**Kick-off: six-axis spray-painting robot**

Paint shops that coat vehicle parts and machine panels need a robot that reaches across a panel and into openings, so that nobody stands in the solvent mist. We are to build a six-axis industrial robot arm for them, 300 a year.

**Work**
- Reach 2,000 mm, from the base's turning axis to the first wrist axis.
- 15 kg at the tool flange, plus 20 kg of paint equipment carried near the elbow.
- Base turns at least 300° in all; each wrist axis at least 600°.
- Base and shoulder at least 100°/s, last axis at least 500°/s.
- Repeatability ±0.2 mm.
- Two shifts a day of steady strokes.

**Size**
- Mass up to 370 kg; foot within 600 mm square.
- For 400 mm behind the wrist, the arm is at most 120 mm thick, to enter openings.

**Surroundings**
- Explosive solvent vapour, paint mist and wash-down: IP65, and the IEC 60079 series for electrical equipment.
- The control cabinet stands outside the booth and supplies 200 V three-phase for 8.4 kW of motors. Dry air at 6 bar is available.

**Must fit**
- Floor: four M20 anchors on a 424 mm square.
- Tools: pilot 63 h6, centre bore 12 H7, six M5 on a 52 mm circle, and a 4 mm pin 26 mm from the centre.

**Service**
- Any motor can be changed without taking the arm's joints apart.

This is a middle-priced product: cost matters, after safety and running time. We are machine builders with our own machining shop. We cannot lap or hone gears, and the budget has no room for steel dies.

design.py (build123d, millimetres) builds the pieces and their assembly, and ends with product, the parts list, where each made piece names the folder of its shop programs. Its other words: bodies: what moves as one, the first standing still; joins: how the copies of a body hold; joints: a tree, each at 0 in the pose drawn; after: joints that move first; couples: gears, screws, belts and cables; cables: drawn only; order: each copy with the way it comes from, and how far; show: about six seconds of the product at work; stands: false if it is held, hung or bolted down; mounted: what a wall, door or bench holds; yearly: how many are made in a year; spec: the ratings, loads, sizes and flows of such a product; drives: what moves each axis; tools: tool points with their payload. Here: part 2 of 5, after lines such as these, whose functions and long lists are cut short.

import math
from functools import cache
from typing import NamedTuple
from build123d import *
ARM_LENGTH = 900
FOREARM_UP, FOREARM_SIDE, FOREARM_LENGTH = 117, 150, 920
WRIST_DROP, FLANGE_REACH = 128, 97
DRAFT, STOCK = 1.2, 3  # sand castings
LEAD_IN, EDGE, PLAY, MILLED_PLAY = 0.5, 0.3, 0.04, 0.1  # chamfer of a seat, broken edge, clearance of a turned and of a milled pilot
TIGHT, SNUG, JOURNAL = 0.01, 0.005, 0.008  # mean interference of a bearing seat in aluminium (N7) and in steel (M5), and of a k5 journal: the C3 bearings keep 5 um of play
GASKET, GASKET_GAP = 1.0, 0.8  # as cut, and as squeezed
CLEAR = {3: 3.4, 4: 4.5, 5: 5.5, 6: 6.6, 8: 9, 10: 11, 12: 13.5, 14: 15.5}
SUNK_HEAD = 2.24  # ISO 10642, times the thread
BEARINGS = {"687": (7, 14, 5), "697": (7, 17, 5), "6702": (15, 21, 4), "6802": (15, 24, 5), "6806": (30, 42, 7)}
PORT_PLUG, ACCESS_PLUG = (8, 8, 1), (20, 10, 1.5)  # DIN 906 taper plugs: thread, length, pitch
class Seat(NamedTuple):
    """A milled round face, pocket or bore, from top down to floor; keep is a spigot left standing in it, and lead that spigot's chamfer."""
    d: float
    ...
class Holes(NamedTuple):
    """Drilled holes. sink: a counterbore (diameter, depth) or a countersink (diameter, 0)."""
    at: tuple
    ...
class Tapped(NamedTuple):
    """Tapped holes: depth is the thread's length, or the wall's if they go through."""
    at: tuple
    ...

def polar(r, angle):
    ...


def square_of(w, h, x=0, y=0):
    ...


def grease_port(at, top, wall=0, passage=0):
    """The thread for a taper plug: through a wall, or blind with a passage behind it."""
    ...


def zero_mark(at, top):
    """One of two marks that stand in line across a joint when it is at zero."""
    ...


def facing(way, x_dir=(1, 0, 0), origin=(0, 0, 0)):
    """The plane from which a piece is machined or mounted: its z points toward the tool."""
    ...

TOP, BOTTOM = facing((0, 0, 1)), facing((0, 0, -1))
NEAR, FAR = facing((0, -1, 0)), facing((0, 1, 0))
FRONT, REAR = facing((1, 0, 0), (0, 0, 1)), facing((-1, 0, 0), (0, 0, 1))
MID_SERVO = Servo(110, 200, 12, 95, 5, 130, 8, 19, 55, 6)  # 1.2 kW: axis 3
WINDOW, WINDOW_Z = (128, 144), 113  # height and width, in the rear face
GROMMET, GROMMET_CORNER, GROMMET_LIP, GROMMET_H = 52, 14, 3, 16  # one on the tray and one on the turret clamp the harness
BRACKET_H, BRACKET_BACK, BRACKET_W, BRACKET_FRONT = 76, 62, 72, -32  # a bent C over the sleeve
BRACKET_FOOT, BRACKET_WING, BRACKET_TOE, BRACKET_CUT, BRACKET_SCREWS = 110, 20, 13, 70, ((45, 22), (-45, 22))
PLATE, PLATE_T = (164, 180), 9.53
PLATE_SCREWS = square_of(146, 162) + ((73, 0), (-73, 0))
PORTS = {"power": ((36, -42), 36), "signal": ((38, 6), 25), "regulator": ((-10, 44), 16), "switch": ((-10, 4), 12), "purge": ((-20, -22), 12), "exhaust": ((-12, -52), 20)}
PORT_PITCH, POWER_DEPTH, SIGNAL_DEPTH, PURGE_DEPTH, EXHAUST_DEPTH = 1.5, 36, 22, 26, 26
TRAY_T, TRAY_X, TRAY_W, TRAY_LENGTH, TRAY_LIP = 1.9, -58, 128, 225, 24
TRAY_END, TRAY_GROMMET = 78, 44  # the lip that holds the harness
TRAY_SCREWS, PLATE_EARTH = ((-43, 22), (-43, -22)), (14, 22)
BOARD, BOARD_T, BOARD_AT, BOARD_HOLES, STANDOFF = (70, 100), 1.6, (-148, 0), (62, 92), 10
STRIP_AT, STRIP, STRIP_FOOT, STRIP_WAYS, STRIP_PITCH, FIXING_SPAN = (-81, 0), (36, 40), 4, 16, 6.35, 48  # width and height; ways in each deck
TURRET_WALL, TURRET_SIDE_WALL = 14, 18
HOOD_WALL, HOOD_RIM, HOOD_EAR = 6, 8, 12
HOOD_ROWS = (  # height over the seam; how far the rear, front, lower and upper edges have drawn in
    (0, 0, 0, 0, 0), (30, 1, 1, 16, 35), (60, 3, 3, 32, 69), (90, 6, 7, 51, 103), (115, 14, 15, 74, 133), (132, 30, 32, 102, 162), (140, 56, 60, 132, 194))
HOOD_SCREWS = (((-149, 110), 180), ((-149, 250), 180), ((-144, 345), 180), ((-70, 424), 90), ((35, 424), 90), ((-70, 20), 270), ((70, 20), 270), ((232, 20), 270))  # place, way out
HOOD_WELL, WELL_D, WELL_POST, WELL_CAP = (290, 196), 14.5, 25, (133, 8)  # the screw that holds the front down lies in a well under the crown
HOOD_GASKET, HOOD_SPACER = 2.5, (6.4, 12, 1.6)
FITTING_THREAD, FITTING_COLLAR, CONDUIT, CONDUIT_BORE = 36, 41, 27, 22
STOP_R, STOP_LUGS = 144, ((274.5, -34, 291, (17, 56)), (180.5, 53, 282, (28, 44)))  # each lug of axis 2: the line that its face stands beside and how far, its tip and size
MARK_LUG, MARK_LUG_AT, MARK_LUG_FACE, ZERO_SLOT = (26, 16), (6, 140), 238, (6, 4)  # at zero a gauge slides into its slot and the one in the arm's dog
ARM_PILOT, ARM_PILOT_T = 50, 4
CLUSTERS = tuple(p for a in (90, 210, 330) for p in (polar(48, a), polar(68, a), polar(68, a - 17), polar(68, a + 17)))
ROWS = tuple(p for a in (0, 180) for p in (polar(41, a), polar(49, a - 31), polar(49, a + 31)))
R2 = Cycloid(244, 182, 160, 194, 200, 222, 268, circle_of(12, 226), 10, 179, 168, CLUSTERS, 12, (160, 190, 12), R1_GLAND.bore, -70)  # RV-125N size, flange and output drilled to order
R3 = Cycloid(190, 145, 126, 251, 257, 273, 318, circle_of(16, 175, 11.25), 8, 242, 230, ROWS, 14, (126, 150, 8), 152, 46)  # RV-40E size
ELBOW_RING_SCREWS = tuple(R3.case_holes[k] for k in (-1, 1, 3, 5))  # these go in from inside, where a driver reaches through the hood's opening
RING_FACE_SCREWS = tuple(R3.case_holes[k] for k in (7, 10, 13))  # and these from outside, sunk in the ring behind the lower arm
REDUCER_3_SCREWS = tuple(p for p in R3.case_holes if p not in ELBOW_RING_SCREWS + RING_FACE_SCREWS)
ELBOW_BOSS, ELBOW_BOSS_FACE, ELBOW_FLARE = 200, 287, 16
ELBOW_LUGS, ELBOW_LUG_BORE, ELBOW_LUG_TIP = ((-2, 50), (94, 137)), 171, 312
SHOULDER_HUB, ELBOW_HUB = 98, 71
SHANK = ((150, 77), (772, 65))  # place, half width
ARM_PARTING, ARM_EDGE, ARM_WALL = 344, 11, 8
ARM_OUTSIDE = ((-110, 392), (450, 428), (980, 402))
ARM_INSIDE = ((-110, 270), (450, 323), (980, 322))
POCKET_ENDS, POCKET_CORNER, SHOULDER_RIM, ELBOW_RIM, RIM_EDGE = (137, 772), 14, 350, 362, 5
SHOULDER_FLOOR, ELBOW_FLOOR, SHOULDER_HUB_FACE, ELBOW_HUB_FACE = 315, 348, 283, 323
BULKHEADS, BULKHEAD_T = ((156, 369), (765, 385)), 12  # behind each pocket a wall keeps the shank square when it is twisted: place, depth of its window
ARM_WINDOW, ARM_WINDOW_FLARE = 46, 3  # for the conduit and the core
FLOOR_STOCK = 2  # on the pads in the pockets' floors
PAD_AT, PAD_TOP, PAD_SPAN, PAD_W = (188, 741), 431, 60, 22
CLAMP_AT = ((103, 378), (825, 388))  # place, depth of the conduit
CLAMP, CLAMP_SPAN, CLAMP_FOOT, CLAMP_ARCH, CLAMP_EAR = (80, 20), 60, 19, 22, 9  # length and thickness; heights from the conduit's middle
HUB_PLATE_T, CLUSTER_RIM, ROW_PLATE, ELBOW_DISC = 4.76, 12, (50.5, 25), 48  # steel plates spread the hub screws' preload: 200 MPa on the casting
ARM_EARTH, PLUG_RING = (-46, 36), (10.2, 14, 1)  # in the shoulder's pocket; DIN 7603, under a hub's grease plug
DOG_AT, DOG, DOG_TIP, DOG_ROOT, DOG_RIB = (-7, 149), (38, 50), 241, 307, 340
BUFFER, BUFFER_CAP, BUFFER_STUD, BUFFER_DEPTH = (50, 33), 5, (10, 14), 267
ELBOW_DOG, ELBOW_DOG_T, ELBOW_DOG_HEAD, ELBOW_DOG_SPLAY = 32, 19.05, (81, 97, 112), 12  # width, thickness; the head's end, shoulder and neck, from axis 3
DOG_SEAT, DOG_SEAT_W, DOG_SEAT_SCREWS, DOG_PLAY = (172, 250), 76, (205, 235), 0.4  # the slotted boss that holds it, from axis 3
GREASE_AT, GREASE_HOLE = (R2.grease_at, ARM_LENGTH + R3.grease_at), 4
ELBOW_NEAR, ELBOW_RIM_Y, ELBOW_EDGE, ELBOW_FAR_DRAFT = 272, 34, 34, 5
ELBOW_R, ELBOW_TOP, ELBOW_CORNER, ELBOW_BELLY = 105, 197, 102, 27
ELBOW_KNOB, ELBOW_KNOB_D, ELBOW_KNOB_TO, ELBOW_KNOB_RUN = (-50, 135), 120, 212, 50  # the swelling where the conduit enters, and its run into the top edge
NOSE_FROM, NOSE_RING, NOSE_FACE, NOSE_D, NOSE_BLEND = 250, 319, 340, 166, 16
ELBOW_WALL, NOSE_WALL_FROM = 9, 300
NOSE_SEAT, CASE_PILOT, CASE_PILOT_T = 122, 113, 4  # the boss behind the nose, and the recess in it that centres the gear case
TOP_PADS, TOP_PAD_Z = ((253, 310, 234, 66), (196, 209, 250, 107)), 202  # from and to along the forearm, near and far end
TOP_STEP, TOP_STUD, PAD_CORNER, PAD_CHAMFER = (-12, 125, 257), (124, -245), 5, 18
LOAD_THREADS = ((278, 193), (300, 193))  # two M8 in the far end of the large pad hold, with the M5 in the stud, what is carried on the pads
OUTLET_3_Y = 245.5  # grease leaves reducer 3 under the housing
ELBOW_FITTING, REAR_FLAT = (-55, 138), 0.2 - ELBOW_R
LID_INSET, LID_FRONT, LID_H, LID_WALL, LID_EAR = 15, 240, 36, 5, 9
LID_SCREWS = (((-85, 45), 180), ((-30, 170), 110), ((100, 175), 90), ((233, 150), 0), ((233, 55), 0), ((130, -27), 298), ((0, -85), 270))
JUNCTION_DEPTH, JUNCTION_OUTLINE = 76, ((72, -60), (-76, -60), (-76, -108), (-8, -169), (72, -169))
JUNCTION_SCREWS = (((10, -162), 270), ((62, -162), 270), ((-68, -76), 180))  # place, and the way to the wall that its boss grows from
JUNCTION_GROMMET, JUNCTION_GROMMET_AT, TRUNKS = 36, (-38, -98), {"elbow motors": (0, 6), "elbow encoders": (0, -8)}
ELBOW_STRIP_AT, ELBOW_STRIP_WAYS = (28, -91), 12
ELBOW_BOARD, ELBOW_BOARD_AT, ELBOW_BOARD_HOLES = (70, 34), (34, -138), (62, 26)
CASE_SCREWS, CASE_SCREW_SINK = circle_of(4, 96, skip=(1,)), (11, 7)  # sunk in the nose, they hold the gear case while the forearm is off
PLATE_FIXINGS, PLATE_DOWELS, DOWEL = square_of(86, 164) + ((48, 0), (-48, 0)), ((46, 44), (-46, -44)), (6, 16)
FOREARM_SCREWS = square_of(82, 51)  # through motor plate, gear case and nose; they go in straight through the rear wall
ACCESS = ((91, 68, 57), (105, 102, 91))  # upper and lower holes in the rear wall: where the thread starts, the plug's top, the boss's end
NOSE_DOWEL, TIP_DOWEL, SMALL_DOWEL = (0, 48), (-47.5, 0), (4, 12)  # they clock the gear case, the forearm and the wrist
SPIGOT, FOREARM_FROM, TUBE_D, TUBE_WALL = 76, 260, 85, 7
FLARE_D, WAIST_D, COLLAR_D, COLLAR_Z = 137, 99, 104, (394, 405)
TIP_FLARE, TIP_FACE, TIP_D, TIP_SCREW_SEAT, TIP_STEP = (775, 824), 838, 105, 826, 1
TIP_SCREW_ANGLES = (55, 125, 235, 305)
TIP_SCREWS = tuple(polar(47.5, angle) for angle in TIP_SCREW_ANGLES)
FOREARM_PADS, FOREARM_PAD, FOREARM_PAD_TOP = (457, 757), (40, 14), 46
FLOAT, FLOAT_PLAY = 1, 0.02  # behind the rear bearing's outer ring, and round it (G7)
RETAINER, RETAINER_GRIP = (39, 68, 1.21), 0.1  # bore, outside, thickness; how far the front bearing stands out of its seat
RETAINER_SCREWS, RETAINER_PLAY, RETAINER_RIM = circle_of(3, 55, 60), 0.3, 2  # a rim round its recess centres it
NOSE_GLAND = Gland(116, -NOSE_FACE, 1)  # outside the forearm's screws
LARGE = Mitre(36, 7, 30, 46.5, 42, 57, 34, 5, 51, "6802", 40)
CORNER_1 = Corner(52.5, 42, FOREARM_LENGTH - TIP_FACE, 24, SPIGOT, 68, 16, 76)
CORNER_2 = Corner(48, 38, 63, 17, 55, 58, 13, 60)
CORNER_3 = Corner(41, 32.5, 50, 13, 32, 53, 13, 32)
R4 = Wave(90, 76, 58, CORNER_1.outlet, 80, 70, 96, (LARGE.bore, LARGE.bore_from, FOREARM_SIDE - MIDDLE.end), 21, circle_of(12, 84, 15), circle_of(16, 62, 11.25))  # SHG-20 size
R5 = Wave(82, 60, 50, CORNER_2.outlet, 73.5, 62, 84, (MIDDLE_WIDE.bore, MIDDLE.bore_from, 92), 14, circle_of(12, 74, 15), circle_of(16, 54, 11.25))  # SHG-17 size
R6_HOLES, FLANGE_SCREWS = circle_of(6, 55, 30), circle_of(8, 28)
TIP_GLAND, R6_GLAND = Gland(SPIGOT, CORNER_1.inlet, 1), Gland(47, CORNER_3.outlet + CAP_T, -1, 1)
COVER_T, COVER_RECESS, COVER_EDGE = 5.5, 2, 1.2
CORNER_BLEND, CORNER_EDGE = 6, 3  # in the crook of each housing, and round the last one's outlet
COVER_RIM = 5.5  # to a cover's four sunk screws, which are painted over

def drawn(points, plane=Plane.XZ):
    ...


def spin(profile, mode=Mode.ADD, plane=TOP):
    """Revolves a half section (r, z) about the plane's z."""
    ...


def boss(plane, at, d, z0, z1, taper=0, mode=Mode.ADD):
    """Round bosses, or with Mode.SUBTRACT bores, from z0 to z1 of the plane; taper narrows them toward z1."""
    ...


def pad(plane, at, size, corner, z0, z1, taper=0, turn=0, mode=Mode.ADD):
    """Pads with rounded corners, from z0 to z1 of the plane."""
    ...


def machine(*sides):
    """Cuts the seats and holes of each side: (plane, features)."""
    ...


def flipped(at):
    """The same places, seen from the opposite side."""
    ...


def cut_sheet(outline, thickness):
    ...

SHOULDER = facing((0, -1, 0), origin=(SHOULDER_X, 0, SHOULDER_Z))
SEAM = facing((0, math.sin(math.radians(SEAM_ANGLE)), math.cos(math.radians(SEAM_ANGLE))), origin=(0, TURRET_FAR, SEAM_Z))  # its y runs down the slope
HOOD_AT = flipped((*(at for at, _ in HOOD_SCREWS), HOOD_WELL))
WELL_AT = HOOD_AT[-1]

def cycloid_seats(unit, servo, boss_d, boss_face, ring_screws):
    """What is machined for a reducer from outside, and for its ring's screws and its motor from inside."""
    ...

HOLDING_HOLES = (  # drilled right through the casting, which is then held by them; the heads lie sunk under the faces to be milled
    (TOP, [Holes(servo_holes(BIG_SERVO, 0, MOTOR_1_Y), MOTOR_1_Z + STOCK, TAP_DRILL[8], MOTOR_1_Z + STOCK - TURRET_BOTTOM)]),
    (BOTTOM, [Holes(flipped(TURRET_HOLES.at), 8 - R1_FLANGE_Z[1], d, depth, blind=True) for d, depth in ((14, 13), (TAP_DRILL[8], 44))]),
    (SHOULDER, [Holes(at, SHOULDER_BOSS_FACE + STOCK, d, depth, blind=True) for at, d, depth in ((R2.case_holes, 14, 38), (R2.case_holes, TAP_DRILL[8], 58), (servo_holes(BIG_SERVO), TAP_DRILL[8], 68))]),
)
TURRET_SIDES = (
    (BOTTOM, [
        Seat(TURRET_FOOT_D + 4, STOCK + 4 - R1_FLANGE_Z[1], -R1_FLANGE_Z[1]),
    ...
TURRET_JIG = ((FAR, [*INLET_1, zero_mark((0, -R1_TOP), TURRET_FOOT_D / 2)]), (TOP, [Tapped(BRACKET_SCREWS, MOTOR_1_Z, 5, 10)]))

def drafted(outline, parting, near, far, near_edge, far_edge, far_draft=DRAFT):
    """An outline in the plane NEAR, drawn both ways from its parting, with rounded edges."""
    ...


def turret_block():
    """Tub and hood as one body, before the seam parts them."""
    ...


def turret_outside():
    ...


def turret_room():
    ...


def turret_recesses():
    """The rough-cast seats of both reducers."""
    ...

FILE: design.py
def make_turret():
    with BuildPart() as part:
        add(turret_outside())
        add([turret_room(), *turret_recesses().solids()], mode=Mode.SUBTRACT)
        pad(SEAM, [(0, -200)], (900, 540), 0, 0, 400, mode=Mode.SUBTRACT)
        pad(SHOULDER, [MARK_LUG_AT], (ZERO_SLOT[0], MARK_LUG[1] + 2), 0, MARK_LUG_FACE - ZERO_SLOT[1], MARK_LUG_FACE, mode=Mode.SUBTRACT)
        machine(*HOLDING_HOLES, *TURRET_SIDES, *TURRET_JIG)
    return part.part


@cache
def seam_outline():
    """The turret's outline on the seam, in the seam's plane."""
    return SEAM.to_local_coords((turret_block() & Face.make_rect(2000, 2000, SEAM)).face()).outer_wire()


def hood_row(height, rear, front, lower, upper):
    box = seam_outline().bounding_box()
    fx, fy = 1 - (rear + front) / box.size.X, 1 - (lower + upper) / box.size.Y
    return seam_outline().transform_geometry(Matrix([[fx, 0, 0, box.min.X * (1 - fx) + rear], [0, fy, 0, box.min.Y * (1 - fy) + upper], [0, 0, 1, height]]))


def notches(screws, width):
    """Slots that open outward from each screw of a hood."""
    with BuildSketch() as slots:
        for (x, y), way in screws:
            out = polar(25, -way)
            with Locations((x + out[0], -y + out[1])):
                SlotCenterToCenter(50, width, rotation=-way)
    return slots.sketch


def scallops(screws, width, z0, z1):
    """Cuts the notches from z0 up, with draft."""
    for face in notches(screws, width).faces():
        extrude(Pos(0, 0, z0) * face, z1 - z0, dir=(0, 0, 1), taper=-2, mode=Mode.SUBTRACT)


@cache
def hood_outside():
    with BuildPart() as part:
        add(Solid.make_loft([hood_row(*row) for row in HOOD_ROWS]))
        scallops(HOOD_SCREWS, 22, HOOD_EAR + 2, HOOD_ROWS[-1][0] + 5)
    return part.part


@cache
def hood_room():
    w = HOOD_WALL
    rows = [(-STOCK - 1, HOOD_RIM, HOOD_RIM, HOOD_RIM + 1, HOOD_RIM + 3)]
    rows += [(h - w * k / 6, rear + w + 1, front + w + 1, lower + w * (1.4 - k / 5), upper + w * (1.6 - k / 4)) for k, (h, rear, front, lower, upper) in enumerate(HOOD_ROWS) if k]
    with BuildPart() as part:
        add(Solid.make_loft([hood_row(*row) for row in rows]))
        scallops(HOOD_SCREWS, 22 + 2 * w, -STOCK - 2, HOOD_ROWS[-1][0] + 5)
        boss(TOP, [WELL_AT], WELL_POST, -STOCK - 2, HOOD_ROWS[-1][0] + 5, mode=Mode.SUBTRACT)
        for width, height in ((22, HOOD_RIM), (w, HOOD_ROWS[-1][0])):  # the web that ties the well to the front wall
            pad(TOP, [(WELL_AT[0] + 25, WELL_AT[1])], (50, width), 0, -STOCK - 2, height, mode=Mode.SUBTRACT)
    return part.part


HOOD_SIDES = ((TOP, [Seat(WELL_D, HOOD_EAR + 2, HOOD_EAR, HOOD_AT[:-1]), Seat(WELL_D, HOOD_ROWS[-1][0], HOOD_EAR, (WELL_AT,))]), (BOTTOM, [Holes(flipped(HOOD_AT), 0, CLEAR[6], HOOD_EAR)]))


def make_turret_hood():
    with BuildPart() as part:
        add(hood_outside())
        add(hood_room(), mode=Mode.SUBTRACT)
        machine(*HOOD_SIDES)
    return part.part


def turret_gasket_outline():
    with BuildSketch() as sketch:
        add(Face(hood_row(0, 1, 1, 1, 2)))
        with BuildSketch(mode=Mode.SUBTRACT):
            add(Face(hood_row(0, HOOD_RIM, HOOD_RIM, HOOD_RIM + 2, HOOD_RIM + 3)))
            add(notches((*HOOD_SCREWS, (HOOD_WELL, 0)), 22), mode=Mode.SUBTRACT)
        with Locations(*HOOD_AT):
            Circle(HOOD_SPACER[1] / 2 + 0.2, mode=Mode.SUBTRACT)
    return sketch.sketch


def make_turret_gasket():
    return cut_sheet(turret_gasket_outline(), HOOD_GASKET)


# ================================================================ Lower arm
ARM_ELBOW = facing((0, -1, 0), origin=(0, 0, ARM_LENGTH))
ARM_PAD_HOLES = tuple((side * PAD_SPAN / 2, z) for z in PAD_AT for side in (1, -1))
CLAMP_POSTS = [tuple((side * CLAMP_SPAN / 2, z) for side in (1, -1)) for z, _ in CLAMP_AT]
ELBOW_SCREWS = tuple((x, ARM_LENGTH + z) for x, z in R3.output_holes)
HUBS = ((0, R2, SHOULDER_HUB, SHOULDER_HUB_FACE), (ARM_LENGTH, R3, ELBOW_HUB, ELBOW_HUB_FACE))
DOG_SEAT_AT, DOG_SEAT_TOP = (0, ARM_LENGTH - sum(DOG_SEAT) / 2), ELBOW_LUG_TIP - ELBOW_DOG_T
DOG_SEAT_THREADS = Tapped(tuple((0, z - ARM_LENGTH) for z in DOG_SEAT_SCREWS), -ELBOW_LUG_TIP, 8, 17.5)
ARM_SIDES = (
    (FAR, [
        *(feature for z, unit, r, hub_face in HUBS for feature in (
            Seat(unit.output + 8, STOCK - unit.face, -unit.face, ((0, -z),)),
            Seat(2 * r + 20, -unit.face, -hub_face, ((0, -z),), keep=unit.output, fit=True),
            Seat(ARM_PILOT, -unit.face, -unit.face - ARM_PILOT_T - 1, ((0, -z),), fit=True))),
        Holes(flipped(R2.output_holes), -R2.face, CLEAR[12], SHOULDER_FLOOR - R2.face + 1),
        Holes(flipped(ELBOW_SCREWS), -R3.face, CLEAR[14], ELBOW_FLOOR - R3.face + 1),
        Holes(((0, -GREASE_AT[0]),), -R2.face, GREASE_HOLE, SHOULDER_FLOOR - R2.face - 8),
        Holes(((0, -GREASE_AT[1]),), -R3.face, GREASE_HOLE, ELBOW_FLOOR - R3.face - 8),
        DOG_SEAT_THREADS]),
    (NEAR, [
        Seat(2 * SHOULDER_HUB - 26, SHOULDER_FLOOR + FLOOR_STOCK, SHOULDER_FLOOR, keep=62),
        Seat(2 * ELBOW_HUB - 18, ELBOW_FLOOR + FLOOR_STOCK, ELBOW_FLOOR, ((0, ARM_LENGTH),), keep=ELBOW_DISC + 3),
        Seat(18, SHOULDER_FLOOR + FLOOR_STOCK, SHOULDER_FLOOR, (ARM_EARTH,)),
        Tapped((ARM_EARTH,), SHOULDER_FLOOR, 6, 11),
        Tapped(((0, GREASE_AT[0]),), SHOULDER_FLOOR, 10, 10, fine=1),
        Tapped(((0, GREASE_AT[1]),), ELBOW_FLOOR, 10, 10, fine=1),
        *(Seat(24, depth - CLAMP_FOOT + 2, depth - CLAMP_FOOT, posts) for (_, depth), posts in zip(CLAMP_AT, CLAMP_POSTS)),
        *(Tapped(posts, depth - CLAMP_FOOT, 6, 14) for (_, depth), posts in zip(CLAMP_AT, CLAMP_POSTS))]),
)
PAD_SIDES = ((NEAR, [Tapped(ARM_PAD_HOLES, PAD_TOP, 8, 22, through=True)]), (FAR, [Holes(flipped(ARM_PAD_HOLES), -300, 7, 42)]))  # in line through both walls
ELBOW_MARK = ELBOW_HUB_FACE + 5
DOG_FLANKS, DOG_MILLED = tuple(DOG_AT[0] + side * DOG[0] / 2 for side in (1, -1)), BUFFER_DEPTH + BUFFER[0] / 2 + 1  # milled to this depth
BUFFER_SIDES = (
    (FRONT, [Tapped(((STOP_R, BUFFER_DEPTH),), DOG_FLANKS[0], BUFFER_STUD[0], DOG[0], through=True)]),
    (REAR, [zero_mark((ARM_LENGTH, -ELBOW_MARK), ELBOW_HUB - 0.6)]))


def cluster_outline(rim):
    """Round the cluster of four shoulder screws that stands on +z."""
    inner, outer, right, left = CLUSTERS[:4]
    with BuildSketch() as sketch:
        Polygon(inner, right, outer, left, align=None)
        offset(amount=rim)
    return sketch.sketch


def row_outline(rim=0):
    """Round the row of three elbow screws that stands on +x."""
    with BuildSketch() as sketch:
        with Locations(((ROWS[0][0] + 2 * ROWS[1][0]) / 3, 0)):
            SlotCenterToCenter(ROW_PLATE[0], ROW_PLATE[1] + 2 * rim, rotation=90)
    return sketch.sketch


def hub_plate(outline, holes, d):
    with BuildPart() as part:
        extrude(outline, HUB_PLATE_T)
        machine((TOP, [Holes(holes, HUB_PLATE_T, CLEAR[d], HUB_PLATE_T)]))
    return part.part


def make_shoulder_plate():
    return hub_plate(cluster_outline(CLUSTER_RIM), CLUSTERS[:4], R2.output_screw)


def make_elbow_plate():
    return hub_plate(row_outline(), ROWS[:3], R3.output_screw)


def arm_outline(inset=0):
    """The side view at the parting, in the plane NEAR: two hubs, and tangents from them to the shank."""
    (z0, w0), (z1, w1) = SHANK

    def tangent(centre, r, point, turn):
        to = Vector(point[0], point[1] - centre)
        x, z = polar(r, math.degrees(math.atan2(to.Y, to.X) + turn * math.acos(r / to.length)))
        return x, centre + z

    low, high = tangent(0, SHOULDER_HUB, (w0, z0), -1), tangent(ARM_LENGTH, ELBOW_HUB, (w1, z1), 1)
    with BuildSketch() as sketch:
        with BuildLine():
            for side in (1, -1):
                FilletPolyline(*((side * x, z) for x, z in (low, (w0, z0), (w1, z1), high)), radius=400)
            ThreePointArc(low, (0, -SHOULDER_HUB), (-low[0], low[1]))
            ThreePointArc(high, (0, ARM_LENGTH + ELBOW_HUB), (-high[0], high[1]))
        make_face()
        if inset:
            offset(amount=-inset)
    return sketch.sketch


def arm_body(outline, inset, edge):
    """The bowed shank within an outline, before the pockets are cut."""
    with BuildPart() as part:
        add(drafted(outline, ARM_PARTING, 440, 260, 0, 0))
        with BuildSketch(Plane.YZ) as bow:
            with BuildLine():
                outer = ThreePointArc(*((inset - depth, z) for z, depth in ARM_OUTSIDE))
                inner = ThreePointArc(*((-inset - depth, z) for z, depth in ARM_INSIDE))
                Line(outer @ 0, inner @ 0)
                Line(outer @ 1, inner @ 1)
            make_face()
        extrude(bow.sketch, 2 * SHOULDER_HUB, both=True, mode=Mode.INTERSECT)
        fillet([e for face in part.faces().sort_by(SortBy.AREA)[-2:] for e in face.edges()], edge)
    return part.part


@cache
def arm_slopes():
    """What is left where the side walls fall from the shank to the rims, with their rounded edge."""
    low, high = POCKET_ENDS
    with BuildPart() as part:
        add(drafted(arm_outline(), ARM_PARTING, 440, 260, 0, 0))
        with BuildSketch(Plane.YZ) as slopes:
            with BuildLine():
                top = FilletPolyline((-SHOULDER_RIM, -150), (-SHOULDER_RIM, 38), (-410, low - 20), (-436, low + 45), (-436, high - 36), (-410, high + 16), (-ELBOW_RIM, 885), (-ELBOW_RIM, ARM_LENGTH + 150), radius=30)
                Polyline(top @ 0, (-450, -150), (-450, ARM_LENGTH + 150), top @ 1)
            make_face()
        extrude(slopes.sketch, 2 * SHOULDER_HUB, both=True, mode=Mode.SUBTRACT)
        fillet([e for e in part.edges(Select.NEW) if abs(e.center().X) > 1 or not 0 < e.center().Z < ARM_LENGTH], RIM_EDGE)
    return part.part


@cache
def arm_outside():
    with BuildPart() as part:
        add(arm_body(arm_outline(), 0, ARM_EDGE))
        add(arm_slopes(), mode=Mode.INTERSECT)
        for z, unit, r, hub_face in HUBS:
            boss(NEAR, [(0, z)], 2 * r - 1, ARM_PARTING - 8, hub_face, DRAFT)
            boss(NEAR, [(0, z)], unit.output + 6, hub_face + 1, unit.face - STOCK, 2)
        for z in PAD_AT:
            pad(NEAR, [(0, z)], (PAD_SPAN + PAD_W, PAD_W), PAD_W / 2 - 0.5, PAD_TOP - 16, PAD_TOP, 2)
            fillet(part.edges(Select.NEW), 3)
        pad(NEAR, [DOG_AT], (DOG[0] + 2 * STOCK + 1, DOG[1] + 2), 2, DOG_ROOT, DOG_TIP, DRAFT)
        pad(NEAR, [DOG_SEAT_AT], (DOG_SEAT_W, DOG_SEAT[1] - DOG_SEAT[0]), 6, ARM_INSIDE[1][1] + ARM_WALL, DOG_SEAT_TOP, DRAFT)
        fillet(part.edges(Select.NEW), 4)
    return part.part


def arm_window():
    """The way through a bulkhead, flared to both sides so that the conduit meets no edge."""
    mouth, flare = ARM_WINDOW / 2 + ARM_WINDOW_FLARE, BULKHEAD_T / 2 + ARM_WINDOW_FLARE
    with BuildPart() as part:
        with BuildSketch(Plane.XZ):
            with BuildLine():
                waist = ThreePointArc((mouth, -flare), (ARM_WINDOW / 2, 0), (mouth, flare))
                Polyline(waist @ 1, (mouth, BULKHEAD_T), (0, BULKHEAD_T), (0, -BULKHEAD_T), (mouth, -BULKHEAD_T), waist @ 0)
            make_face()
        revolve(axis=Axis.Z)
    return part.part


@cache
def arm_room():
    """One core: the inside of the shank and both pockets, joined through the bulkheads' windows."""
    low, high = POCKET_ENDS
    with BuildPart() as part:
        with BuildSketch() as pockets:
            add(arm_outline(ARM_WALL + 0.3))
            with Locations((0, (low + high) / 2)):
                Rectangle(2 * SHOULDER_HUB, high - low, mode=Mode.SUBTRACT)
            fillet(pockets.vertices().filter_by_position(Axis.Y, low - 0.1, high + 0.1), POCKET_CORNER)
        for pocket in pockets.faces():
            add(drafted(pocket, ARM_PARTING, 445, ARM_PARTING - 5, 0, 0))
        with BuildSketch() as rooms:
            add(arm_outline(ARM_WALL + POCKET_CORNER))
            with Locations(*((0, z) for z, _ in BULKHEADS)):
                Rectangle(2 * SHOULDER_HUB, BULKHEAD_T + 2 * POCKET_CORNER, mode=Mode.SUBTRACT)
            offset(amount=POCKET_CORNER)
        for room in rooms.faces():
            add(arm_body(room, ARM_WALL, 4))
        with Locations(*((0, -depth, z) for z, depth in BULKHEADS)):
            add(arm_window())
        with BuildPart(mode=Mode.SUBTRACT):
            for (z, _, r, _), floor in zip(HUBS, (SHOULDER_FLOOR, ELBOW_FLOOR)):
                boss(NEAR, [(0, z)], 2 * r + 10, 250, floor - 2)
            for turn in (0, 120, 240):
                extrude(NEAR.offset(SHOULDER_FLOOR - 3) * Rot(0, 0, turn) * cluster_outline(CLUSTER_RIM + 2), 3 + FLOOR_STOCK)
            for turn in (0, 180):
                extrude(ARM_ELBOW.offset(ELBOW_FLOOR - 3) * Rot(0, 0, turn) * row_outline(0.5), 3 + FLOOR_STOCK)
            boss(ARM_ELBOW, [(0, 0)], ELBOW_DISC, ELBOW_FLOOR - 3, ELBOW_FLOOR, 10)
            boss(NEAR, [ARM_EARTH], 17, SHOULDER_FLOOR - 3, SHOULDER_FLOOR + FLOOR_STOCK, 10)
            pad(NEAR, [(0, DOG_AT[1])], (2 * SHOULDER_HUB, DOG[1] + 4), 0, 290, DOG_RIB, 3)  # a rib from wall to wall takes the blow on the dog
            pad(NEAR, [DOG_SEAT_AT], (2 * SHOULDER_HUB, DOG_SEAT[1] - DOG_SEAT[0]), 0, 290, DOG_RIB, 3)
            for z, floor in zip(GREASE_AT, (SHOULDER_FLOOR, ELBOW_FLOOR)):
                boss(NEAR, [(0, z)], 20, floor - 3, floor + FLOOR_STOCK, 10)
            for (_, depth), posts in zip(CLAMP_AT, CLAMP_POSTS):
                boss(NEAR, posts, 24, 290, depth - CLAMP_FOOT + 2, 2)
            boss(NEAR, ARM_PAD_HOLES, 18, PAD_TOP - 5, PAD_TOP - 22, 5)
    return part.part


def make_lower_arm():
    with BuildPart() as part:
        add(arm_outside())
        add(arm_room(), mode=Mode.SUBTRACT)
        pad(NEAR, [(MARK_LUG_AT[0], DOG_AT[1])], (ZERO_SLOT[0], DOG[1] + 2), 0, DOG_TIP, DOG_TIP + ZERO_SLOT[1], mode=Mode.SUBTRACT)
        pad(NEAR, [(x + side * STOCK, DOG_AT[1]) for x, side in zip(DOG_FLANKS, (1, -1))], (2 * STOCK, DOG[1] + 4), 0, DOG_TIP, DOG_MILLED, mode=Mode.SUBTRACT)
        pad(NEAR, [DOG_SEAT_AT], (ELBOW_DOG + DOG_PLAY, DOG_SEAT[1] - DOG_SEAT[0] + 2), 0, DOG_SEAT_TOP, ELBOW_LUG_TIP, mode=Mode.SUBTRACT)
        machine(*ARM_SIDES, *PAD_SIDES, *BUFFER_SIDES)
    return part.part


ELBOW_DOG_SIDE = (TOP, [Holes(tuple((0, y) for y in DOG_SEAT_SCREWS), ELBOW_DOG_T, CLEAR[8], ELBOW_DOG_T)])


def elbow_dog_outline():
    """Axis 3 lies at the origin; the flanks of the head point to it, and meet the lugs' ends flat."""
    end, shoulder, neck = ELBOW_DOG_HEAD
    side = [*((y * math.tan(math.radians(ELBOW_DOG_SPLAY)), y) for y in (end, shoulder)), (ELBOW_DOG / 2, neck), (ELBOW_DOG / 2, DOG_SEAT[1])]
    with BuildSketch() as sketch:
        Polygon(*side, *((-x, y) for x, y in side[::-1]), align=None)
        fillet(sketch.vertices(), 1.5)
    return sketch.sketch


def make_elbow_dog():
    with BuildPart() as part:
        extrude(elbow_dog_outline(), ELBOW_DOG_T)
        machine(ELBOW_DOG_SIDE)
    return part.part


# ================================================================ Elbow housing
NOSE = facing((1, 0, 0), (0, 0, 1), (0, -FOREARM_SIDE, FOREARM_UP))  # the forearm's axis: x up, y toward the lower arm
LID_AT = flipped(at for at, _ in LID_SCREWS)
JUNCTION_AT = tuple(at for at, _ in JUNCTION_SCREWS)
NOSE_BOSS = NOSE_WALL_FROM - CASE_PILOT_T - STOCK
BACK_FACES = ((NOSE_SEAT + 2, NOSE_WALL_FROM - CASE_PILOT_T), (CASE_PILOT, NOSE_WALL_FROM))

ELBOW_OUT, ELBOW_IN = cycloid_seats(R3, MID_SERVO, ELBOW_BOSS, ELBOW_BOSS_FACE, ELBOW_RING_SCREWS)
ELBOW_SIDES = (
    (FAR, [*ELBOW_IN, Tapped(LID_AT, -ELBOW_RIM_Y, 5, 11.5)]),
    (NEAR, [
        *ELBOW_OUT,
        Tapped(REDUCER_3_SCREWS, R3.flange_from, R3.case_screw, 16.5),
        Tapped(RING_FACE_SCREWS, R3.flange_from, 5, 12.5),
        Seat(FITTING_COLLAR + 2, ELBOW_NEAR + 1, ELBOW_NEAR - 1, (ELBOW_FITTING,)),
        Tapped((ELBOW_FITTING,), ELBOW_NEAR - 1, FITTING_THREAD, TURRET_SIDE_WALL, through=True, fine=PORT_PITCH)]),
    (NOSE, [
        Seat(NOSE_D + 4, NOSE_FACE + 2 * STOCK, NOSE_FACE),
        Seat(SPIGOT, NOSE_FACE, NOSE_BOSS - 1, fit=True),
        Holes(FOREARM_SCREWS, NOSE_FACE, CLEAR[10], NOSE_FACE - NOSE_WALL_FROM + STOCK),
        Holes(CASE_SCREWS, NOSE_FACE, CLEAR[6], NOSE_FACE - NOSE_WALL_FROM + 1, sink=CASE_SCREW_SINK),
        Holes((NOSE_DOWEL,), NOSE_FACE, DOWEL[0] + 0.02, NOSE_FACE - NOSE_WALL_FROM + 1, ream=True)]),
)
TAIL = facing((-1, 0, 0), (0, 0, 1), NOSE.origin)
ACCESS_AT = [tuple(p for p in FOREARM_SCREWS if p[0] * side > 0) for side in (1, -1)]
OUTLET_3 = grease_port(((0, OUTLET_3_Y),), ELBOW_R - 2, passage=ELBOW_R - 1 - MID_SERVO.pilot / 2)
ELBOW_JIG = (
    (TAIL, [Tapped(at, top, ACCESS_PLUG[0], top - end, through=True, fine=ACCESS_PLUG[2]) for at, (top, _, end) in zip(ACCESS_AT, ACCESS)]),
    (BOTTOM, OUTLET_3),
    (FAR, [Tapped(flipped(LOAD_THREADS), -TOP_PADS[0][3], 8, 16), Tapped(JUNCTION_AT, -JUNCTION_DEPTH, 5, 10)]),
    (TOP, [Tapped((TOP_STUD,), TOP_PAD_Z + 3, 5, 9)]),
)


def elbow_outline(inset=0, front=NOSE_FROM + 60):
    """The side view at the parting, in the plane NEAR."""
    leave = polar(ELBOW_R, ELBOW_BELLY - 90)
    belly = leave[1] + (front - leave[0]) * math.tan(math.radians(ELBOW_BELLY))
    with BuildSketch() as sketch:
        with BuildLine():
            Polyline(leave, (front, belly), (front, ELBOW_TOP), (-ELBOW_R, ELBOW_TOP), (-ELBOW_R, 0))
            ThreePointArc((-ELBOW_R, 0), polar(ELBOW_R, 240), leave)
        make_face()
        fillet(sketch.vertices().sort_by_distance((-ELBOW_R, ELBOW_TOP, 0))[0], ELBOW_CORNER)
        fillet(sketch.vertices().group_by(Axis.X)[-1], ELBOW_EDGE + 8)
        if inset:
            offset(amount=-inset)
    return sketch.sketch


def elbow_body(inset, far, far_edge, nose_d, nose_end):
    """The housing's flat-sided rear, and the nose that is blended into it and lofted to a circle."""
    turns, ahead = (0, 14, 76, 104, 166, 180, 196, 254, 286, 344, 360), NOSE_BLEND / (nose_end - NOSE_FROM)
    on_ring = lambda angle: NOSE.from_local_coords((*polar(nose_d / 2, angle), nose_end))
    ring = [Edge.make_three_point_arc(on_ring(a), on_ring((a + b) / 2), on_ring(b)) for a, b in zip(turns, turns[1:])]

    def cut_at(z):
        """The edges of the section there, in the order and sense of the ring's."""
        split(bisect_by=NOSE.offset(z), keep=Keep.BOTTOM)
        edges = sorted(part.faces().sort_by(Axis.X)[-1].edges(), key=lambda e: math.atan2(*tuple(NOSE.to_local_coords(e.center()))[1::-1]) % math.tau)
        return [edge if (edge @ 1 - edge @ 0).dot(arc @ 1 - arc @ 0) > 0 else edge.reversed() for edge, arc in zip(edges, ring)]

    def between(*shares):
        return Wire([Edge.make_spline([sum((edge @ (k / 8) * share for edge, share in zip(edges, shares)), Vector()) for k in range(9)]) for edges in zip(start, corner, ring)])

    with BuildPart() as part:
        add(drafted(elbow_outline(inset, NOSE_FROM + 90), FOREARM_SIDE, ELBOW_NEAR - inset, far, ELBOW_EDGE - inset, far_edge, ELBOW_FAR_DRAFT))
        corner, start = cut_at(NOSE_FROM), cut_at(NOSE_FROM - NOSE_BLEND)
        end = between(0, 1 - ahead, ahead)
        blend = Shell.make_loft([Wire(start), between(1 / 4, (3 - ahead) / 4, ahead / 4), end])
        add(Solid(Shell([*blend.faces(), *Shell.make_loft([end, Wire(ring)], ruled=True).faces(), Face(Wire(start)), Face(Wire(ring))])).fix())
    return part.part


def elbow_knob(inset):
    with BuildPart() as part:
        with BuildSketch(NEAR.offset(ELBOW_KNOB_TO + inset)):
            with Locations(Pos(*ELBOW_KNOB) * Rot(0, 0, -2) * Pos(ELBOW_KNOB_RUN / 2, 0)):
                SlotCenterToCenter(ELBOW_KNOB_RUN, ELBOW_KNOB_D - 2 * inset)
        extrude(amount=ELBOW_NEAR - 0.3 - ELBOW_KNOB_TO - 2 * inset)
        for end, size in ((0, ELBOW_EDGE + 0.5 - inset), (-1, 20 - inset)):
            fillet(part.faces().sort_by(Axis.Y)[end].edges(), size)
    return part.part


def top_pad(x0, x1, near, far, low, top, cut=0):
    """A pad with rounded corners whose ends spread into the housing; cut takes off its far front corner."""
    with BuildPart() as part:
        add(drafted(drawn(((x0 - 1, low), (x1 + 1, low), (x1, top), (x0, top)), TOP), FOREARM_SIDE, near, far, 0, 0))
        if cut:
            chamfer(part.faces().sort_by(Axis.Y)[-1].edges().sort_by(Axis.X)[-1], cut)
        fillet([e for e in part.edges() if abs((e % 0.5).Z) > 0.9 and abs(e.center().Y + FOREARM_SIDE) > 5], PAD_CORNER)
    return part.part


@cache
def elbow_outside():
    with BuildPart() as part:
        add(elbow_body(0, ELBOW_RIM_Y - STOCK, 5, NOSE_D - 1, NOSE_RING))
        spin([(0, NOSE_RING - 4), (NOSE_D / 2 - 3, NOSE_RING - 4), (NOSE_D / 2, NOSE_RING - 1), (NOSE_D / 2, NOSE_FACE + STOCK), (0, NOSE_FACE + STOCK + 2)], plane=NOSE)
        with BuildPart() as hub:
            r = ELBOW_BOSS / 2
            with BuildSketch(Plane.XY) as flare:
                with BuildLine():
                    RadiusArc((r + ELBOW_FLARE, -ELBOW_NEAR - 0.3), (r + 0.3, 1 - ELBOW_BOSS_FACE), -ELBOW_FLARE - 2)
                    Polyline((r + 0.3, 1 - ELBOW_BOSS_FACE), (r, -ELBOW_BOSS_FACE - STOCK), (0, -ELBOW_BOSS_FACE - STOCK), (0, -R3.motor_face), (r + ELBOW_FLARE + 1, -R3.motor_face), (r + ELBOW_FLARE, -ELBOW_NEAR - 0.3))
                make_face()
            revolve(axis=Axis.Y)
            add(drafted(elbow_outline(0.6), FOREARM_SIDE, ELBOW_BOSS_FACE + 10, FOREARM_SIDE - 5, 0, 0), mode=Mode.INTERSECT)
        add(elbow_knob(0))
        for x0, x1, near, far in TOP_PADS:
            add(top_pad(x0 - 1, x1 + 1, near, far, ELBOW_TOP - (30 if x0 > NOSE_FROM else 12), TOP_PAD_Z + STOCK, PAD_CHAMFER * (x0 > NOSE_FROM)))
        add(top_pad(*TOP_STEP, FOREARM_SIDE - 4, ELBOW_TOP - 20, ELBOW_TOP + 1))
        boss(TOP, [TOP_STUD], 11, ELBOW_TOP - 8, TOP_PAD_Z + 3, 3)
    return part.part


def lid_outline(inset):
    return elbow_outline(inset, LID_FRONT + LID_INSET)


@cache
def elbow_room():
    with BuildPart() as part:
        add(elbow_body(ELBOW_WALL, ELBOW_RIM_Y + 10, 4, NOSE_D - 8, NOSE_WALL_FROM + 2))
        add(elbow_knob(ELBOW_WALL + 2))
        extrude(NEAR.offset(ELBOW_RIM_Y + 12) * lid_outline(LID_INSET + 10), -20)
        with BuildPart(mode=Mode.SUBTRACT):
            boss(NEAR, [(0, 0)], ELBOW_BOSS + 2, ELBOW_NEAR, R3.wall - 2, 3)
            boss(NEAR, [(0, 0)], MID_SERVO.circle + 20, R3.wall, R3.motor_face - 2, 3)
            boss(NEAR, [ELBOW_FITTING], FITTING_COLLAR + 12, ELBOW_NEAR, ELBOW_NEAR - TURRET_SIDE_WALL, 3)
            boss(FAR, LID_AT, 18, -ELBOW_RIM_Y - 17, -ELBOW_RIM_Y + 10)
            boss(NOSE, [(0, 0)], NOSE_SEAT, NOSE_BOSS, NOSE_WALL_FROM + 5)
            for at, way in JUNCTION_SCREWS:
                pad(FAR, [tuple(Vector(at) + Vector(polar(12, way)))[:2]], (38, 14), 6, -JUNCTION_DEPTH - 16, -JUNCTION_DEPTH, turn=way)
            for at, (top, _, end) in zip(ACCESS_AT, ACCESS):
                boss(TAIL, at, ACCESS_PLUG[0] + 10, end, top + 5)
        boss(NOSE, [(0, 0)], SPIGOT - 6, NOSE_BOSS - 5, NOSE_FACE + 10)
        boss(NEAR, [(0, 0)], MID_SERVO.pilot - 6, R3.motor_face - 5, R3.flange_from + STOCK + 1)
        boss(NEAR, [(0, 0)], R3.flange - 8, R3.flange_from + STOCK, ELBOW_BOSS_FACE + STOCK + 1, -1.5)
    return part.part


def make_elbow_housing():
    with BuildPart() as part:
        add(elbow_outside())
        add(elbow_room(), mode=Mode.SUBTRACT)
        split(bisect_by=NEAR.offset(ELBOW_RIM_Y))
        pad(TOP, [(250, -FOREARM_SIDE)], (130, 220), 0, TOP_PAD_Z, TOP_PAD_Z + 2 * STOCK, mode=Mode.SUBTRACT)
        pad(NEAR, [(REAR_FLAT - 5, 45)], (10, 140), 0, FOREARM_SIDE - 10, FOREARM_SIDE + 20, mode=Mode.SUBTRACT)  # the parting line, milled flush
        for d, z in BACK_FACES:
            boss(NOSE, [(0, 0)], d, NOSE_BOSS - 1, z, mode=Mode.SUBTRACT)
        machine(*ELBOW_SIDES, *ELBOW_JIG)
    return part.part


def lid_body(inset, z0, z1, edge):
    """The elbow's hood lies in the plane FAR."""
    with BuildPart() as part:
        extrude(mirror(lid_outline(inset), Plane.XZ, mode=Mode.PRIVATE).moved(Pos(0, 0, z0)), z1 - z0, dir=(0, 0, 1), taper=6)
        fillet(part.faces().sort_by(Axis.Z)[-1].edges(), edge)
    return part.part


@cache
def lid_outside():
    with BuildPart() as part:
        add(lid_body(LID_INSET - 0.5, -STOCK, LID_H, 18))
        scallops(LID_SCREWS, 15, LID_EAR + 2, LID_H + 1)
    return part.part


@cache
def lid_room():
    with BuildPart() as part:
        add(lid_body(LID_INSET + LID_WALL + 1, -STOCK - 1, LID_H - LID_WALL, 12))
        scallops(LID_SCREWS, 15 + 2 * LID_WALL, -STOCK - 2, LID_H)
    return part.part


LID_SIDES = ((TOP, [Seat(11.5, LID_EAR + 2, LID_EAR, LID_AT)]), (BOTTOM, [Holes(flipped(LID_AT), 0, CLEAR[5], LID_EAR)]))


def make_elbow_hood():
    with BuildPart() as part:
        add(lid_outside())
        add(lid_room(), mode=Mode.SUBTRACT)
        split(bisect_by=TOP)
        machine(*LID_SIDES)
    return part.part


def elbow_gasket_outline():
    with BuildSketch() as sketch:
        add(lid_outline(LID_INSET))
        add(lid_outline(LID_INSET + 9), mode=Mode.SUBTRACT)
        with Locations(*flipped(LID_AT)):
            Circle(6.5)
            Circle(CLEAR[5] / 2, mode=Mode.SUBTRACT)
        mirror(about=Plane.XZ, mode=Mode.REPLACE)
    return sketch.sketch


def make_elbow_gasket():
    return cut_sheet(elbow_gasket_outline(), GASKET)


ELBOW_BOARD_SCREWS = square_of(*ELBOW_BOARD_HOLES, *ELBOW_BOARD_AT)
ELBOW_STRIP_SCREWS = tuple((ELBOW_STRIP_AT[0], ELBOW_STRIP_AT[1] + side * FIXING_SPAN / 2) for side in (1, -1))


def make_junction_plate():
    """It carries the grommet that grips the leads from the conduit, their terminal strip and the encoders' board."""
    with BuildPart() as part:
        with BuildSketch() as outline:
            Polygon(*JUNCTION_OUTLINE, align=None)
            fillet(outline.vertices(), 5)
        extrude(amount=TRAY_T)
        pad(TOP, [JUNCTION_GROMMET_AT], [JUNCTION_GROMMET] * 2, GROMMET_CORNER, 0, TRAY_T, mode=Mode.SUBTRACT)
        machine((TOP, [Holes(at, TRAY_T, d, TRAY_T) for at, d in ((JUNCTION_AT, CLEAR[5]), (ELBOW_BOARD_SCREWS, STANDOFF_SHANK), (ELBOW_STRIP_SCREWS, CLINCH_SHANK))]))
    return part.part


def make_elbow_board():
    return bare_board(ELBOW_BOARD, ELBOW_BOARD_HOLES)


# ================================================================ Forearm
FOREARM_END = FOREARM_LENGTH - LARGE.end
TUBE_BEARING = BEARINGS["6806"]
SPIGOT_END, RETAINER_FLOOR = FOREARM_END + RETAINER_RIM, FOREARM_END - RETAINER_GRIP
FOREARM_SIDES = (
    (BOTTOM, [
        Seat(SPIGOT + 10, 2 * STOCK - FOREARM_FROM, -FOREARM_FROM),
        Seat(FLARE_D + 4, -FOREARM_FROM, -NOSE_FACE, keep=SPIGOT - MILLED_PLAY, fit=True, lead=1.5),
        NOSE_GLAND.milled(),
        Seat(TUBE_BEARING[1] + FLOAT_PLAY, -FOREARM_FROM, -FOREARM_FROM - TUBE_BEARING[2] - FLOAT, fit=True),
        Tapped(flipped(FOREARM_SCREWS), -NOSE_FACE, 10, 20.5),
        Holes(flipped([NOSE_DOWEL]), -NOSE_FACE, DOWEL[0], DOWEL[1] / 2 + 1, ream=True, blind=True)]),
    (TOP, [
        Seat(SPIGOT + 10, SPIGOT_END + 2 * STOCK, SPIGOT_END),
        Seat(TIP_D + 4, SPIGOT_END, TIP_FACE, keep=SPIGOT - MILLED_PLAY, fit=True, lead=LEAD_IN),
        Seat(RETAINER[1] + RETAINER_PLAY, SPIGOT_END, RETAINER_FLOOR, fit=True),
        Seat(TUBE_BEARING[1] - TIGHT, RETAINER_FLOOR, FOREARM_END - TUBE_BEARING[2], fit=True),
        Tapped(RETAINER_SCREWS, RETAINER_FLOOR, 4, 9),
        Holes(TIP_SCREWS, TIP_FACE, CLEAR[5], TIP_FACE - TIP_SCREW_SEAT),
        Holes((TIP_DOWEL,), TIP_FACE, SMALL_DOWEL[0], SMALL_DOWEL[1] / 2 + 1, ream=True, blind=True)]),
)


@cache
def forearm_outside():
    r, spigot = TUBE_D / 2, SPIGOT / 2 + 2.5
    with BuildPart() as part:
        with BuildSketch(Plane.XZ) as half:
            with BuildLine():
                Polyline((0, FOREARM_FROM - 2), (spigot, FOREARM_FROM - 2), (spigot, NOSE_FACE - 2), (FLARE_D / 2, NOSE_FACE - 2), (FLARE_D / 2, NOSE_FACE + 3))
                RadiusArc((FLARE_D / 2, NOSE_FACE + 3), (WAIST_D / 2, COLLAR_Z[0] - 1), 90)
                FilletPolyline((WAIST_D / 2, COLLAR_Z[0] - 1), (COLLAR_D / 2, COLLAR_Z[0] + 1), (COLLAR_D / 2, COLLAR_Z[1]), (r, COLLAR_Z[1] + 2), (r, COLLAR_Z[1] + 10), radius=2.5)
                FilletPolyline((r, COLLAR_Z[1] + 10), (r, TIP_FLARE[0]), (TIP_D / 2 - TIP_STEP, TIP_FLARE[1]), radius=60)
                Polyline((TIP_D / 2 - TIP_STEP, TIP_FLARE[1]), (TIP_D / 2, TIP_FLARE[1] + TIP_STEP), (TIP_D / 2, TIP_FACE + 2), (spigot, TIP_FACE + 2), (spigot, SPIGOT_END + 2), (0, SPIGOT_END + 2), (0, FOREARM_FROM - 2))
            make_face()
        revolve(axis=Axis.Z)
        for z in FOREARM_PADS:
            add(drafted(drawn(square_of(14, FOREARM_PAD[1], FOREARM_PAD_TOP - 7, z), TOP), 0, FOREARM_PAD[0] / 2, -FOREARM_PAD[0] / 2, 3, 3))
            fillet(part.edges(Select.NEW), 2.8)
        with BuildSketch(TOP.offset(TIP_SCREW_SEAT)) as scoops:
            with Locations(*(Rot(0, 0, angle) * Pos(r + 0.2, 0) for angle in TIP_SCREW_ANGLES)):
                with BuildSketch(mode=Mode.PRIVATE) as vee:
                    Polygon((-2.2, 0), (20, -24), (20, 24), align=None)
                    fillet(vee.vertices().sort_by(Axis.X)[0], 6)
                add(vee.sketch)
        extrude(scoops.sketch, TIP_FLARE[0] - TIP_SCREW_SEAT - 10, mode=Mode.SUBTRACT)
    return part.part


@cache
def forearm_room():
    r, neck = TUBE_D / 2 - TUBE_WALL, TUBE_BEARING[1] / 2 - 2.5
    with BuildPart() as part:
        spin([(0, FOREARM_FROM - 30), (neck, FOREARM_FROM - 30), (neck, FOREARM_FROM + 12), (29, FOREARM_FROM + 24), (29, NOSE_FACE), (r, COLLAR_Z[0] - 20), (r, TIP_FLARE[1] - 10), (29, TIP_FACE - 4), (29, FOREARM_END - 20), (neck, FOREARM_END - 11), (neck, FOREARM_END + 30), (0, FOREARM_END + 30)])
    return part.part


def make_forearm():
    with BuildPart() as part:
        add(forearm_outside())
        add(forearm_room(), mode=Mode.SUBTRACT)
        machine(*FOREARM_SIDES)
    return part.part


def make_bearing_retainer():
    bore, outside, thickness = RETAINER
    with BuildPart() as part:
        with BuildSketch():
            Circle(outside / 2)
            Circle(bore / 2, mode=Mode.SUBTRACT)
        extrude(amount=thickness)
        machine((TOP, [Holes(RETAINER_SCREWS, thickness, CLEAR[4], thickness)]))
    return part.part


# ================================================================ Wrist housings
INLET, OUTLET = facing((1, 0, 0), (0, 1, 0)), facing((0, 1, 0))
INLET_INSIDE, OUTLET_INSIDE = facing((-1, 0, 0), (0, 1, 0)), facing((0, -1, 0))
OVAL = facing((-1, -1, 0), (1, -1, 0))


def oval_screws(corner):
    a, b = corner.r * math.sqrt(2) - COVER_RIM, corner.r - COVER_RIM + 0.5
    return ((a, 0), (0, b), (-a, 0), (0, -b))


def corner_sides(corner, inlet, outlet, inlet_inside=(), outlet_inside=()):
    first = corner is CORNER_1
    ends = [(plane, [Seat(2 * corner.r + 4, end + 2 * STOCK, end), *steps, Seat(bore, steps[0].floor if steps else end, end - wall - 3, fit=fit), *more])
            for plane, end, wall, bore, steps, fit, more in ((INLET, *corner[2:5], [TIP_GLAND.milled(step=True)] * first, first, inlet), (OUTLET, *corner[5:8], [], True, outlet))]
    return (*ends, (OVAL, [Tapped(oval_screws(corner), 0, 3, 6.5)]), *((plane, list(more)) for plane, more in ((INLET_INSIDE, inlet_inside), (OUTLET_INSIDE, outlet_inside)) if more))


def on_output(corner, unit, span, spot_face):
    """The recess and screw holes by which a housing sits on a reducer's output; span: between the two corners."""
    floor, inside = span - unit.face, corner.inlet - corner.inlet_wall
    return [Seat(unit.output, corner.inlet, floor, fit=True), Holes(unit.output_holes, floor, CLEAR[3], floor - inside + 1)], [Seat(spot_face, 2 - inside, -inside, unit.output_holes)]


WEB_2, WEB_3 = on_output(CORNER_2, R4, FOREARM_SIDE, 8), on_output(CORNER_3, R5, WRIST_DROP, 6.5)
CORNER_SIDES = {
    CORNER_1: corner_sides(CORNER_1, [Tapped(tuple((y, x) for x, y in TIP_SCREWS), CORNER_1.inlet, 5, 10), Holes(((0, -TIP_DOWEL[0]),), CORNER_1.inlet, SMALL_DOWEL[0] + 0.02, SMALL_DOWEL[1] / 2 + 2, ream=True, blind=True)], [Tapped(R4.flange_holes, CORNER_1.outlet, 3, 9)]),
    CORNER_2: corner_sides(CORNER_2, WEB_2[0], [Tapped(R5.flange_holes, CORNER_2.outlet, 3, 6)], WEB_2[1]),
    CORNER_3: corner_sides(CORNER_3, WEB_3[0], [Tapped(R6_HOLES, CORNER_3.outlet, 3, 9)], WEB_3[1]),
}


def corner_ports(corner, side):
    """Two ports, one in each leg, by which the mitre gears' grease goes in and out."""
    return grease_port(((24, 0), (0, 24 * side)), corner.r, wall=corner.r - corner.room + 0.5)


CORNER_JIG = {  # the ports, and the zero marks of axes 4, 5 and 6; the last stands in line with the flange's notch
    CORNER_1: ((TOP, corner_ports(CORNER_1, 1)), (REAR, [zero_mark((0, CORNER_1.outlet - 5), CORNER_1.r)])),
    CORNER_2: ((BOTTOM, [*corner_ports(CORNER_2, -1), zero_mark((0, 4 - CORNER_2.outlet), CORNER_2.r)]), (TOP, [zero_mark((CORNER_2.inlet - 4, 0), CORNER_2.r)])),
    CORNER_3: ((TOP, [*corner_ports(CORNER_3, 1), zero_mark((0, CORNER_3.outlet - 5), CORNER_3.r)]), (NEAR, [zero_mark((CORNER_3.inlet - 4, 0), CORNER_3.r)])),
}


def legs(r, inlet, outlet, beyond):
    """Two cylinders that meet in a mitre, cut off beyond their crossing."""
    with BuildPart() as part:
        for plane, end, way in ((INLET, inlet, 1), (OUTLET, outlet, -1)):
            with BuildPart():
                spin([(0, -2 * r), (r, -2 * r), (r, end), (0, end)], plane=plane)
                split(bisect_by=Plane(origin=(0, 0, 0), z_dir=(way, -way, 0)))
        split(bisect_by=OVAL.offset(beyond), keep=Keep.BOTTOM)
    return part.part


@cache
def corner_outside(corner):
    with BuildPart() as part:
        add(legs(corner.r, corner.inlet + STOCK + 1, corner.outlet + STOCK + 1, 2))
        with BuildPart() as crook:  # the blend dies away where the legs' tops meet
            add(part.part)
            Box(6 * corner.r, 6 * corner.r, 2 * corner.r - 4, mode=Mode.INTERSECT)
            fillet([e for e in crook.edges().filter_by(GeomType.LINE, reverse=True) if abs(e.center().X - e.center().Y) < 0.01 and e.center().X > 5], CORNER_BLEND)
    return part.part


@cache
def corner_room(corner):
    with BuildPart() as part:
        add(legs(corner.room, corner.inlet - corner.inlet_wall - 1, corner.outlet - corner.outlet_wall - 1, 4))
        for plane, (end, wall, bore) in ((INLET, corner[2:5]), (OUTLET, corner[5:8])):
            boss(plane, [(0, 0)], bore - 4, end - wall - 3, end + 20)
        boss(OVAL, oval_screws(corner)[::2], 9, -11, 5, mode=Mode.SUBTRACT)
    return part.part


def wrist_housing(corner):
    with BuildPart() as part:
        add(corner_outside(corner))
        add(corner_room(corner), mode=Mode.SUBTRACT)
        split(bisect_by=OVAL, keep=Keep.BOTTOM)
        machine(*CORNER_SIDES[corner], *CORNER_JIG[corner])
        if corner is CORNER_3:
            fillet(part.faces().sort_by(Axis.Y)[-1].outer_wire().edges(), CORNER_EDGE)
    return part.part


def make_wrist_housing_1():
    return wrist_housing(CORNER_1)


def make_wrist_housing_2():
    return wrist_housing(CORNER_2)


def make_wrist_housing_3():
    return wrist_housing(CORNER_3)


def oval(r):
    with BuildSketch() as sketch:
        Ellipse(r * math.sqrt(2), r)
    return sketch.sketch


def cover_holes(corner):
    return Holes(oval_screws(corner), COVER_T, CLEAR[3], COVER_T, sink=(3 * SUNK_HEAD, 0))


def oval_cover(corner):
    with BuildPart() as part:
        extrude(oval(corner.r), COVER_T)
        chamfer(part.faces().sort_by(Axis.Z)[-1].edges(), COVER_EDGE)
        extrude(oval(corner.room), COVER_RECESS, mode=Mode.SUBTRACT)  # room for the tips of the gears
        machine((TOP, [cover_holes(corner)]))
    return part.part


def oval_gasket_outline(corner):
    with BuildSketch() as sketch:
        add(oval(corner.r - 0.3))
        add(oval(corner.room), mode=Mode.SUBTRACT)
        with Locations(*oval_screws(corner)):
            Circle(CLEAR[3] / 2, mode=Mode.SUBTRACT)
    return sketch.sketch


def make_oval_cover_1():
    return oval_cover(CORNER_1)


def make_oval_cover_2():
    return oval_cover(CORNER_2)


def make_oval_cover_3():
    return oval_cover(CORNER_3)


def make_oval_gasket_1():
    return cut_sheet(oval_gasket_outline(CORNER_1), GASKET)


def make_oval_gasket_2():
    return cut_sheet(oval_gasket_outline(CORNER_2), GASKET)


def make_oval_gasket_3():
    return cut_sheet(oval_gasket_outline(CORNER_3), GASKET)


# ================================================================ Pieces in the base
PLATE_SIDES = (
    (TOP, [Holes(PLATE_SCREWS, PLATE_T, CLEAR[6], PLATE_T), *(Tapped((at,), PLATE_T, d, PLATE_T, through=True, fine=PORT_PITCH) for at, d in PORTS.values())]),
    (BOTTOM, [Tapped(flipped((*TRAY_SCREWS, PLATE_EARTH)), 0, 4, 6.5)]),
)
BOARD_SCREWS = square_of(*BOARD_HOLES, *BOARD_AT)
STRIP_SCREWS = tuple((STRIP_AT[0] + side * FIXING_SPAN / 2, STRIP_AT[1]) for side in (1, -1))
TRAY_BEND, STANDOFF_SHANK, CLINCH_SHANK = 2, 4.2, 5.4


def plate_outline(gasket=False):
    with BuildSketch() as sketch:
        RectangleRounded(*PLATE, 9)
        if gasket:
            with Locations(*PLATE_SCREWS):
                Circle(CLEAR[6] / 2, mode=Mode.SUBTRACT)
            RectangleRounded(*WINDOW, 14, mode=Mode.SUBTRACT)
    return sketch.sketch


def make_plate_gasket():
    return cut_sheet(plate_outline(gasket=True), GASKET)


def make_connector_plate():
    with BuildPart() as part:
        extrude(plate_outline(), PLATE_T)
        machine(*PLATE_SIDES)
    return part.part


def channel(length, first, second):
    """The section of a sheet on z = 0 that runs along -x, with a lip bent up at each end."""
    t = TRAY_T
    with BuildSketch() as side:
        Polygon((-length, 0), (0, 0), (0, first), (-t, first), (-t, t), (t - length, t), (t - length, second), (-length, second), align=None)
        outer, inner, *_ = side.vertices().group_by(Axis.Y)
        fillet(outer, TRAY_BEND + t)
        fillet([side.vertices().sort_by_distance(corner)[0] for corner in inner], TRAY_BEND)
    return side.sketch


def make_tray():
    """A shelf that is screwed to the plate by one lip, and holds the harness in the other."""
    with BuildPart() as part:
        extrude(Plane.XZ * channel(TRAY_LENGTH, TRAY_LIP, TRAY_END), TRAY_W / 2, both=True)
        pad(REAR, [(TRAY_GROMMET, 0)], (GROMMET, GROMMET), GROMMET_CORNER, TRAY_LENGTH - TRAY_T, TRAY_LENGTH, mode=Mode.SUBTRACT)
        machine((TOP, [Holes(BOARD_SCREWS, TRAY_T, STANDOFF_SHANK, TRAY_T), Holes(STRIP_SCREWS, TRAY_T, CLINCH_SHANK, TRAY_T)]),
                (FRONT, [Holes(tuple((x - TRAY_X, y) for x, y in TRAY_SCREWS), 0, CLEAR[4], TRAY_T)]))
    return part.part


def make_harness_bracket():
    """Its back lies on z = 0; the foot stands at x = 0, and the shelf with the grommet at the other end. Axis 1 runs along x."""
    with BuildPart() as part:
        extrude(Plane.XZ * channel(BRACKET_H, BRACKET_BACK - BRACKET_TOE, BRACKET_BACK - BRACKET_FRONT), BRACKET_W / 2, both=True)
        pad(FRONT, [(BRACKET_BACK - BRACKET_TOE - BRACKET_WING / 2, 0)], (BRACKET_WING, BRACKET_FOOT), 0, -TRAY_T, 0)
        boss(FRONT, [(BRACKET_BACK, 0)], BRACKET_CUT, -TRAY_T, 0, mode=Mode.SUBTRACT)
        pad(REAR, [(BRACKET_BACK, 0)], (GROMMET, GROMMET), GROMMET_CORNER, BRACKET_H - TRAY_T, BRACKET_H, mode=Mode.SUBTRACT)
        machine((FRONT, [Holes(tuple((BRACKET_BACK - y, x) for x, y in BRACKET_SCREWS), 0, CLEAR[5], TRAY_T)]))
    return part.part


def bare_board(size, holes):
    with BuildPart() as part:
        pad(TOP, [(0, 0)], size, 2, 0, BOARD_T)
        machine((TOP, [Holes(square_of(*holes), BOARD_T, 3.2, BOARD_T)]))
    return part.part


def make_encoder_board():
    return bare_board(BOARD, BOARD_HOLES)
